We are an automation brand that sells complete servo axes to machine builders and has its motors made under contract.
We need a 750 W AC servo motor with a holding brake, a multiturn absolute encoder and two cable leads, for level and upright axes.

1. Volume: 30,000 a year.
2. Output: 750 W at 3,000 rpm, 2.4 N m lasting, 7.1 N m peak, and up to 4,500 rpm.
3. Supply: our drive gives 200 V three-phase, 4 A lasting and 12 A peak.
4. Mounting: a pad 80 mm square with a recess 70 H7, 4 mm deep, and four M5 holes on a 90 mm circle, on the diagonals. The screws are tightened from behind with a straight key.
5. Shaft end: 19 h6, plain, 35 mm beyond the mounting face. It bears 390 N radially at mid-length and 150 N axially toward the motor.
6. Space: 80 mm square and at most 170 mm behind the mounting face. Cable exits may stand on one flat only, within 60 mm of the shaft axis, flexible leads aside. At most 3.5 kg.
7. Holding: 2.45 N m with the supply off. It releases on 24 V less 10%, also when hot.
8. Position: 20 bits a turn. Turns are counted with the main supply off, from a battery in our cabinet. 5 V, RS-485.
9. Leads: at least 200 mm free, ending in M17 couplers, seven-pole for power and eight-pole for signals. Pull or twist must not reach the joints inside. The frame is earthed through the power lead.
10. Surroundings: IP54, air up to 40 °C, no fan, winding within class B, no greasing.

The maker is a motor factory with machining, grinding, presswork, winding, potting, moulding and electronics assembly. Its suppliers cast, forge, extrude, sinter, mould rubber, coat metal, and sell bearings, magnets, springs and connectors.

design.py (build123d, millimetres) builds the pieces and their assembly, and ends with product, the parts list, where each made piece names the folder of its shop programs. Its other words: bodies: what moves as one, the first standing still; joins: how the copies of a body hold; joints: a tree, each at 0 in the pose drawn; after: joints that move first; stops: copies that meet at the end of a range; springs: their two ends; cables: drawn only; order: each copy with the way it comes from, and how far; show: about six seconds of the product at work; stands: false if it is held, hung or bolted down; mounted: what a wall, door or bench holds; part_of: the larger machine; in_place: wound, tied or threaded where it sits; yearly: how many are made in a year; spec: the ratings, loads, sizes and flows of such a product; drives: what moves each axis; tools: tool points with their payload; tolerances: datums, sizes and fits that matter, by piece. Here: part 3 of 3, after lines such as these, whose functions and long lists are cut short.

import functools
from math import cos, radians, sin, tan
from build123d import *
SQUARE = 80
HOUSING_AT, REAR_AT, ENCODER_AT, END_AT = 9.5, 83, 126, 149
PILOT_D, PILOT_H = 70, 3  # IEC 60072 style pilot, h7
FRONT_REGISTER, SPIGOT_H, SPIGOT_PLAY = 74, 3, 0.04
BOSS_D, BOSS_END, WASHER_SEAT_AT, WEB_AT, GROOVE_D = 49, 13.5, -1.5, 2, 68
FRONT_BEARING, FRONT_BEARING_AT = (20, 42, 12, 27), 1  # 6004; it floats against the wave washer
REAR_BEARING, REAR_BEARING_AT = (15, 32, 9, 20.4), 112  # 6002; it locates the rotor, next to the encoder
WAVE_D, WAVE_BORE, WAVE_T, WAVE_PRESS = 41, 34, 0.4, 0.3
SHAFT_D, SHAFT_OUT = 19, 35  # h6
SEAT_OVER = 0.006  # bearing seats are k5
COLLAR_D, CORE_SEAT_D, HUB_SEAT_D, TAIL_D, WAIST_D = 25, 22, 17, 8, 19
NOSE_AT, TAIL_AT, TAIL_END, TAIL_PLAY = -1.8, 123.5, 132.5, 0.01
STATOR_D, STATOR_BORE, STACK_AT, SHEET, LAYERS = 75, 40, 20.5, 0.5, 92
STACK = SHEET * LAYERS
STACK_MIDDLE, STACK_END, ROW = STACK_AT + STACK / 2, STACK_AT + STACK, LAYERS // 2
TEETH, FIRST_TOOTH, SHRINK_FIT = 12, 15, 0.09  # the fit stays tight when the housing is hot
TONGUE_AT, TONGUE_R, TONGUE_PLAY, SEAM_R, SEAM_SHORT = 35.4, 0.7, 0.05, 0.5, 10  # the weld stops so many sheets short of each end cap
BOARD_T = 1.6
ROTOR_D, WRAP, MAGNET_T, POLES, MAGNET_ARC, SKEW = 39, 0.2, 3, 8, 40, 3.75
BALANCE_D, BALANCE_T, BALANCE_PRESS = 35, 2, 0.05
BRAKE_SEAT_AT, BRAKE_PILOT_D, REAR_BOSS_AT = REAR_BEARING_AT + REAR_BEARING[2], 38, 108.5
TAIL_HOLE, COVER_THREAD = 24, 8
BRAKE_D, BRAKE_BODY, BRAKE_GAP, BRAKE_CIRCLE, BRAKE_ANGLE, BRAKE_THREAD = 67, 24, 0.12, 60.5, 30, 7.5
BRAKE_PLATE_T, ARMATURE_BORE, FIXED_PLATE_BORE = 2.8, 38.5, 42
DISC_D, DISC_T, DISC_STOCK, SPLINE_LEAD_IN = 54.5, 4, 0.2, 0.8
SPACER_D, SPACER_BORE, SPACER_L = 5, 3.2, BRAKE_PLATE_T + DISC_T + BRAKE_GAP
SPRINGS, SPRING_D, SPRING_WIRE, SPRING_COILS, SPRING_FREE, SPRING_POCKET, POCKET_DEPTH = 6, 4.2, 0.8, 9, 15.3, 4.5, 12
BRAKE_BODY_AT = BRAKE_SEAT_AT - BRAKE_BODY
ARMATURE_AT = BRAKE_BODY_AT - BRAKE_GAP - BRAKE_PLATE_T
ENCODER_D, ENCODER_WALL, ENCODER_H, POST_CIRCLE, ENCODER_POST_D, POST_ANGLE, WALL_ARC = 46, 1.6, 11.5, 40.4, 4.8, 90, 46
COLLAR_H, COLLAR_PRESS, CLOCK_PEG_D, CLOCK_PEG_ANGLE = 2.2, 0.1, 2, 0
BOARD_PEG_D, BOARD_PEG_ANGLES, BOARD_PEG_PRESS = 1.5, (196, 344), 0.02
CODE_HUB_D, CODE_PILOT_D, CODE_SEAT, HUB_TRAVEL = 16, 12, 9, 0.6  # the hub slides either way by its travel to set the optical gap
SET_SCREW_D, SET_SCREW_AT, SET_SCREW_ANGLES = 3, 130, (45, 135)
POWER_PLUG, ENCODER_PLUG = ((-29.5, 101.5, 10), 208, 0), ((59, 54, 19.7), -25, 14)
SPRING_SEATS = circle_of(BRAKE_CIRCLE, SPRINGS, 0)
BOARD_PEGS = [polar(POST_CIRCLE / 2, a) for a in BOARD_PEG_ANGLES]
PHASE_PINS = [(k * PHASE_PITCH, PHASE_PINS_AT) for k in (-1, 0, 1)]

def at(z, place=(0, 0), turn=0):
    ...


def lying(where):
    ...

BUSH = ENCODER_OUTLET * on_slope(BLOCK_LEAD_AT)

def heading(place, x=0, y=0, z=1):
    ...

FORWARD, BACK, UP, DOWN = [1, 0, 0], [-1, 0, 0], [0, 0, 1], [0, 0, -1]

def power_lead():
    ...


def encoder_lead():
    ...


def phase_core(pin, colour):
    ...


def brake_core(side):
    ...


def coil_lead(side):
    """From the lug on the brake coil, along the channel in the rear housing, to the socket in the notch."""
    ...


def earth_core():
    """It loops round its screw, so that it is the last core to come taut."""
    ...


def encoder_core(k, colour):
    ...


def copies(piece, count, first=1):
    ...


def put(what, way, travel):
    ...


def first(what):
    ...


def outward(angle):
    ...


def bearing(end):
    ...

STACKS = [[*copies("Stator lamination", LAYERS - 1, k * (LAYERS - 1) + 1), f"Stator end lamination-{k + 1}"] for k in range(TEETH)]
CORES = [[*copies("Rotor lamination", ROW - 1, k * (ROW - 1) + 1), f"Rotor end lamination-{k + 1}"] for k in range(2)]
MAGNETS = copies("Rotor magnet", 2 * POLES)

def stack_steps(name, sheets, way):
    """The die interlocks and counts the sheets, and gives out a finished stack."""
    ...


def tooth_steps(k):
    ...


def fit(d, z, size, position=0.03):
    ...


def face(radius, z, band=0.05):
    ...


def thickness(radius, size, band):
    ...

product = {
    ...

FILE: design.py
    "joins": [
        *[[a, b, "press"] for sheets in (*[stack[:LAYERS // 4] for stack in STACKS], *[stack[-LAYERS // 4:] for stack in STACKS], *CORES) for a, b in zip(sheets, sheets[1:])],
        *[[a[sheet], b[sheet], "weld"] for a, b in zip(STACKS, STACKS[1:] + STACKS[:1]) for sheet in (SEAM_SHORT, -1 - SEAM_SHORT)],
        [STACKS[0][0], "Stator housing-1", "press"],
        *[[stack[0], "Shaft-1", "glue"] for stack in CORES],
        *[[name, f"Balance ring-{1 + k // POLES}", "glue"] for k, name in enumerate(MAGNETS)],
        *[[name, "Stator resin-1", "glue"] for name in ("Stator housing-1", *copies("Stator end lamination", TEETH), *copies("Front coil former", TEETH), *copies("Rear coil former", TEETH),
                                                         *copies("Slot liner", 2 * TEETH))],
        *[[f"Stator coil-{k + 1}", f"{end} coil former-{k + 1}", "linked"] for end in ("Front", "Rear") for k in range(TEETH)],
        *[[former, "Connection board-1", "stake"] for former in copies("Rear coil former", TEETH)],
        *[[name, "Connection board-1", "solder"] for name in (*copies("Stator coil", TEETH), "Phase header-1")],
        *[[ring_, "Shaft-1", "press"] for ring_ in (*copies("Balance ring", 2), "Front bearing inner ring-1", "Rear bearing inner ring-1")],
        *[["Magnet wrap-1", name, "glue"] for name in MAGNETS],
        ["Bore retaining ring-1", "Rear housing-1", "clamp"],
        ["Brake coil-1", "Brake body-1", "glue"],
        ["Stator dowel-1", "Stator housing-1", "glue"],
        # The screws hold these two; what lies on their faces and spigots is sealant
        *[[name, "Stator housing-1", "glue"] for name in ("Front flange-1", "Rear housing-1")],
        ["Encoder base-1", "Rear housing-1", "press"],
        ["Encoder LED-1", "Encoder base-1", "glue"],
        ["Encoder LED-1", "Encoder board-1", "solder"],
        ["Code disc-1", "Encoder hub-1", "glue"],
        ["Turn magnet-1", "Encoder hub-1", "glue"],
        ["Grating-1", "Opto sensor-1", "glue"],
        ["Opto sensor-1", "Encoder board-1", "solder"],
        ["Board socket-1", "Encoder board-1", "solder"],
        # Each plug is pushed in and its latch holds it
        ["Board plug-1", "Board socket-1", "press"],
        ["Phase plug-1", "Phase header-1", "press"],
        ["Brake plug-1", "Brake socket-1", "press"],
    ],
    "joints": [
        {"name": "brake", "type": "slide", "on": "frame", "moves": "armature", "at": list(at(ARMATURE_AT).position), "axis": BACK, "range": [0, BRAKE_GAP]},
        {"name": "shaft", "type": "hinge", "on": "frame", "moves": "rotor", "at": list(at(0).position), "axis": FORWARD, "after": {"brake": BRAKE_GAP}},
    ],
    "stops": [
        {"joint": "brake", "at": 0, "between": ["Brake armature-1", "Friction disc-1"]},
        {"joint": "brake", "at": BRAKE_GAP, "between": ["Brake armature-1", "Brake body-1"]},
    ],
    "springs": [{"copy": name, "from": ["frame", list(at(BRAKE_BODY_AT + POCKET_DEPTH, p).position)], "to": ["armature", list(at(BRAKE_BODY_AT - BRAKE_GAP, p).position)]}
                for name, p in zip(copies("Brake spring", SPRINGS), SPRING_SEATS)],
    "drives": [{"joint": "shaft", "by": ["Stator coil-1", "Rotor magnet-1"], "rated": 2.4, "peak": 7.1, "speed": 4500 * 6, "brake": True}],
    "tools": [{"on": "Shaft-1", "at": [SHAFT_OUT / 2, 0, SQUARE / 2], "payload_kg": 40}],
    # Supplies, all from the drive in its cabinet, which also holds the fuses, the stop circuit and the brake's surge suppressor:
    #   200 V three-phase, 4 A lasting and 12 A peak: power connector, cores U, V, W of 0.75 mm2, phase plug and header, connection board, twelve coils in star
    #   protective earth: power connector, green core, lug on the stator housing
    #   24 V 0.43 A: power connector, two yellow cores, brake plug and socket under the power outlet, brake coil; the brake closes when it is cut
    #   5 V 0.1 A, RS-485 pair, 3.6 V 15 uA battery: encoder connector, six cores, board plug, encoder board, which feeds the LED
    #   screen: encoder connector's shell, braid, ferrule and drain wire, seventh way of the board plug, the board's earthed screw, rear housing
    "cables": [
        power_lead(),
        *[phase_core(pin, colour) for pin, colour in zip(PHASE_PINS, ("red plastic", "white plastic", "black plastic"))],
        earth_core(),
        *[core(side) for core in (brake_core, coil_lead) for side in (1, -1)],
        encoder_lead(),
        *[encoder_core(k, f"{colour} plastic") for k, colour in enumerate(("white", "black", "blue", "purple", "red", "brown", "grey"))],
    ],
    # Both leads are finished on the bench: the power lead with its seal, ferrule, plugs and lug, the encoder lead through outlet, seal and cover
    "order": [
        *[stack_steps(f"stack {k + 1}", STACKS[k], BACK) for k in range(TEETH)],
        *[tooth_steps(k) for k in range(TEETH)],
        {"group": "terminal board", "steps": [first("Connection board-1"), put("Phase header-1", BACK, 5)]},
        {"group": "stator", "steps": [first("@tooth 1"), *[put(f"@tooth {k + 1}", BACK, 68) for k in range(1, TEETH)], put("@terminal board", BACK, 10)]},
        stack_steps("front core", CORES[0], BACK), stack_steps("rear core", CORES[1], FORWARD),
        {"group": "rotor", "steps": [
            first("Shaft-1"), put("Balance ring-1", BACK, 118), put("@front core", BACK, 115), put("@rear core", BACK, 92), put("Balance ring-2", BACK, 70),
            *[put(name, outward((SKEW if k < POLES else -SKEW) + 360 * k / POLES), 10) for k, name in enumerate(MAGNETS)],
            {"put": ["Magnet wrap-1"], "in_place": "wound"},
            # The front bearing is pressed on by its inner ring while the shaft stands in a sleeve, on the shoulder of the hub's seat
            put(bearing("Front"), FORWARD, 50),
            put("Key-1", outward(0), 10), put("Brake hub-1", BACK, 52), put("Hub retaining ring-1", BACK, 40)]},
        # The disc is centred on a splined mandrel while the fixed plate is screwed down
        {"group": "brake", "steps": [
            first("Brake body-1"), put("Brake coil-1", FORWARD, 22),
            put(copies("Brake spring", SPRINGS), FORWARD, 15), put(copies("Brake spacer", 3), FORWARD, 10),
            put("Brake armature-1", FORWARD, 10), put("Friction disc-1", FORWARD, 10), put("Brake plate-1", FORWARD, 10), put(copies("Brake plate screw", 3), FORWARD, 20)]},
        {"group": "brake end", "steps": [
            first("Rear housing-1"), put(bearing("Rear"), FORWARD, 45), put("Bore retaining ring-1", FORWARD, 35), put("@brake", FORWARD, 45), put(copies("Brake screw", 3), BACK, 14)]},
        {"group": "drive end", "steps": [first("Front flange-1"), put("Wave washer-1", BACK, 18)]},
        {"group": "light source", "steps": [first("Encoder base-1"), put("Encoder LED-1", FORWARD, 18)]},
        # The disc's tracks are centred to 0.005 under a camera, with the hub clamped on a master pin, and the adhesive is cured by light
        {"group": "code wheel", "steps": [first("Encoder hub-1"), put("Code disc-1", BACK, 5), put("Turn magnet-1", BACK, 5)]},
        # Sensor and grating are placed by camera from the board's two peg holes
        {"group": "read head", "steps": [
            first("Encoder board-1"), put("Opto sensor-1", FORWARD, 5), put("Board socket-1", BACK, 5), put("Grating-1", FORWARD, 5)]},
        # The housing is heated to 170 C for the stator
        first("Stator housing-1"), put("Stator dowel-1", BACK, 40), put("@stator", BACK, 72), {"put": ["Stator resin-1"], "in_place": "poured"},
        # The brake's socket is laid into the open notch as the housings close
        put("Brake socket-1", BACK, 10), put("@brake end", BACK, 20), put(copies("Tie screw seal", 4), BACK, 5), put(copies("Tie screw", 4), BACK, 60),
        # The rotor goes in between centres, against the magnets' pull, and a sleeve through the tail hole backs the rear inner ring. The brake is fed with 24 V and the shaft is turned slowly, so that the hub finds the disc
        put("@rotor", FORWARD, 126), put("Shaft retaining ring-1", BACK, 14), put("@drive end", FORWARD, 50), put(copies("Flange screw", 4), FORWARD, 25),
        put("Power outlet seal-1", UP, 10), put("Lead ferrule-1", UP, 12), put("Earth washer-1", UP, 5), put("Earth lug-1", UP, 5), put("Earth screw-1", UP, 10),
        put("Phase plug-1", UP, 16), put("Brake plug-1", UP, 8), put("Power outlet-1", UP, 15), put(copies("Power outlet screw", 2), UP, 20),
        # With the read head in place, the hub is lifted to a feeler strip of the optical gap and its set screws are tightened
        put("@light source", BACK, 12), put("@code wheel", BACK, 16), put("@read head", BACK, 8), put(copies("Encoder screw", 3), BACK, 20),
        *[put(name, outward(angle), 20) for name, angle in zip(copies("Hub set screw", 2), SET_SCREW_ANGLES)],
        put("Encoder shield-1", BACK, 20), put(copies("Shield screw", 3), BACK, 25),
        put("Board plug-1", BACK, 8), put("Cover seal-1", BACK, 24), put("Lead ferrule-2", BACK, 10), put("Encoder cover-1", BACK, 24), put(copies("Cover screw", 4), BACK, 35),
        put("Encoder outlet seal-1", heading(BUSH), 15), put("Encoder outlet-1", heading(BUSH), 20), put(copies("Encoder outlet screw", 2), heading(BUSH), 20),
        put(["Power connector-1", "Power connector insert-1"], UP, 25), put(["Encoder connector-1", "Encoder connector insert-1"], UP, 25),
        put("Connector O-ring-1", heading(lying(ENCODER_PLUG)), 12),
    ],
    "show": [
        {"move": {"brake": BRAKE_GAP}, "seconds": 0.5},
        {"move": {"shaft": 90}, "seconds": 0.7},
        {"move": {"shaft": 1080}, "seconds": 2.3},
        {"move": {"shaft": 0}, "seconds": 2},
        {"move": {"brake": 0}, "seconds": 0.5},
    ],
    "tolerances": {
        # The faces of these four set the room for the wave washer
        "Front flange": {"general": "ISO 2768-mK", "datums": [[PILOT_D / 2 + 2, 0, 0], [PILOT_D / 2, 0, -1]],
                         "features": [fit(PILOT_D, -1, "h7"), fit(FRONT_BEARING[1], FRONT_BEARING_AT + 6, "H7"), fit(FRONT_REGISTER - SPIGOT_PLAY, HOUSING_AT + 1, "h7"),
                                      face(WAVE_D / 2 - 2, WASHER_SEAT_AT), face(SQUARE / 2 - 1, HOUSING_AT)]},
        "Stator housing": {"general": "ISO 2768-mK", "datums": [[SQUARE / 2 - 1, 0, 0], [FRONT_REGISTER / 2, 0, 2]],
                           "features": [fit(FRONT_REGISTER, 2, "H7"), fit(STATOR_D, STACK, "JS7"), face(SQUARE / 2 - 1, REAR_AT - HOUSING_AT)]},
        "Rear housing": {"general": "ISO 2768-mK", "datums": [[SQUARE / 2 - 1, 0, 0], [(STATOR_D - SPIGOT_PLAY) / 2, 0, -1]],
                         "features": [fit(STATOR_D - SPIGOT_PLAY, -1, "h7"), fit(REAR_BEARING[1], REAR_BEARING_AT + 4 - REAR_AT, "H6"), fit(TAIL_HOLE, BRAKE_SEAT_AT + 3 - REAR_AT, "H7"),
                                      face(REAR_BEARING[1] / 2 - 2, BRAKE_SEAT_AT - REAR_AT), face(TAIL_HOLE / 2 + 3, ENCODER_AT - REAR_AT)]},
        "Shaft": {"general": "ISO 2768-mK", "datums": [[COLLAR_D / 2 - 1, 0, FRONT_BEARING_AT + FRONT_BEARING[2]], [(FRONT_BEARING[0] + SEAT_OVER) / 2, 0, FRONT_BEARING_AT + 6]],
                  "features": [fit(SHAFT_D, -SHAFT_OUT / 2, "h6", 0.02), fit(FRONT_BEARING[0] + SEAT_OVER, FRONT_BEARING_AT + 6, "js5", 0.02),
                               fit(REAR_BEARING[0] + SEAT_OVER, REAR_BEARING_AT + 4, "js5", 0.02), fit(-CORE_SEAT_D, STACK_MIDDLE, "js5", 0.02),
                               fit(TAIL_D - TAIL_PLAY, SET_SCREW_AT, "js5", 0.01), face(HUB_SEAT_D / 2 - 0.6, REAR_BEARING_AT), face(TAIL_D / 2 - 1, TAIL_END, 0.1)]},
        # These locate the code wheel and the read head
        "Encoder hub": {"general": "ISO 2768-fH", "datums": [[CODE_HUB_D / 2 - 1, 0, CODE_SEAT], [TAIL_D / 2, 0, 3]], "features": [fit(TAIL_D, 3, "H6", 0.02)]},
        "Encoder base": {"general": "ISO 2768-mK", "datums": [[TAIL_HOLE / 2 + 3, 0, 0], [(TAIL_HOLE + COLLAR_PRESS) / 2, 0, -1]],
                         "features": [{"at": [(TAIL_HOLE + COLLAR_PRESS) / 2, 0, -1], "size": [-0.075, 0.075]}, {"at": [0, POST_CIRCLE / 2 - 1.8, ENCODER_H], "place": 0.1},
                                      *[{"at": [x + (BOARD_PEG_D + BOARD_PEG_PRESS) / 2, y, ENCODER_H + BOARD_T / 2], "position": 0.15} for x, y in BOARD_PEGS]]},
        "Balance ring": {"general": "ISO 2768-mK", "datums": [[BALANCE_D / 2 - 2, 0, 0]], "features": [fit(CORE_SEAT_D - BALANCE_PRESS, BALANCE_T / 2, "JS6")]},
        # These three set the brake's air gap
        "Brake spacer": thickness((SPACER_D + SPACER_BORE) / 4, SPACER_L, 0.01),
        "Brake armature": thickness(DISC_D / 2, BRAKE_PLATE_T, 0.01),
        "Friction disc": thickness(DISC_D / 2 - 2, DISC_T, 0.02),
    },
    "spec": {
        "grams": 3100, "volts": 200, "watts": 750, "ip": 54, "rpm": 4500,
        "mates": [["Front flange-1", "PCD 90"]],
        "loads": [{"on": "Shaft-1", "newtons": 390, "way": DOWN, "at": [SHAFT_OUT / 2, 0, SQUARE / 2]}, {"on": "Shaft-1", "newtons": 150, "way": BACK, "at": [SHAFT_OUT, 0, SQUARE / 2]},
                  {"joint": "shaft", "newton_metres": 7.1}],
    },
}
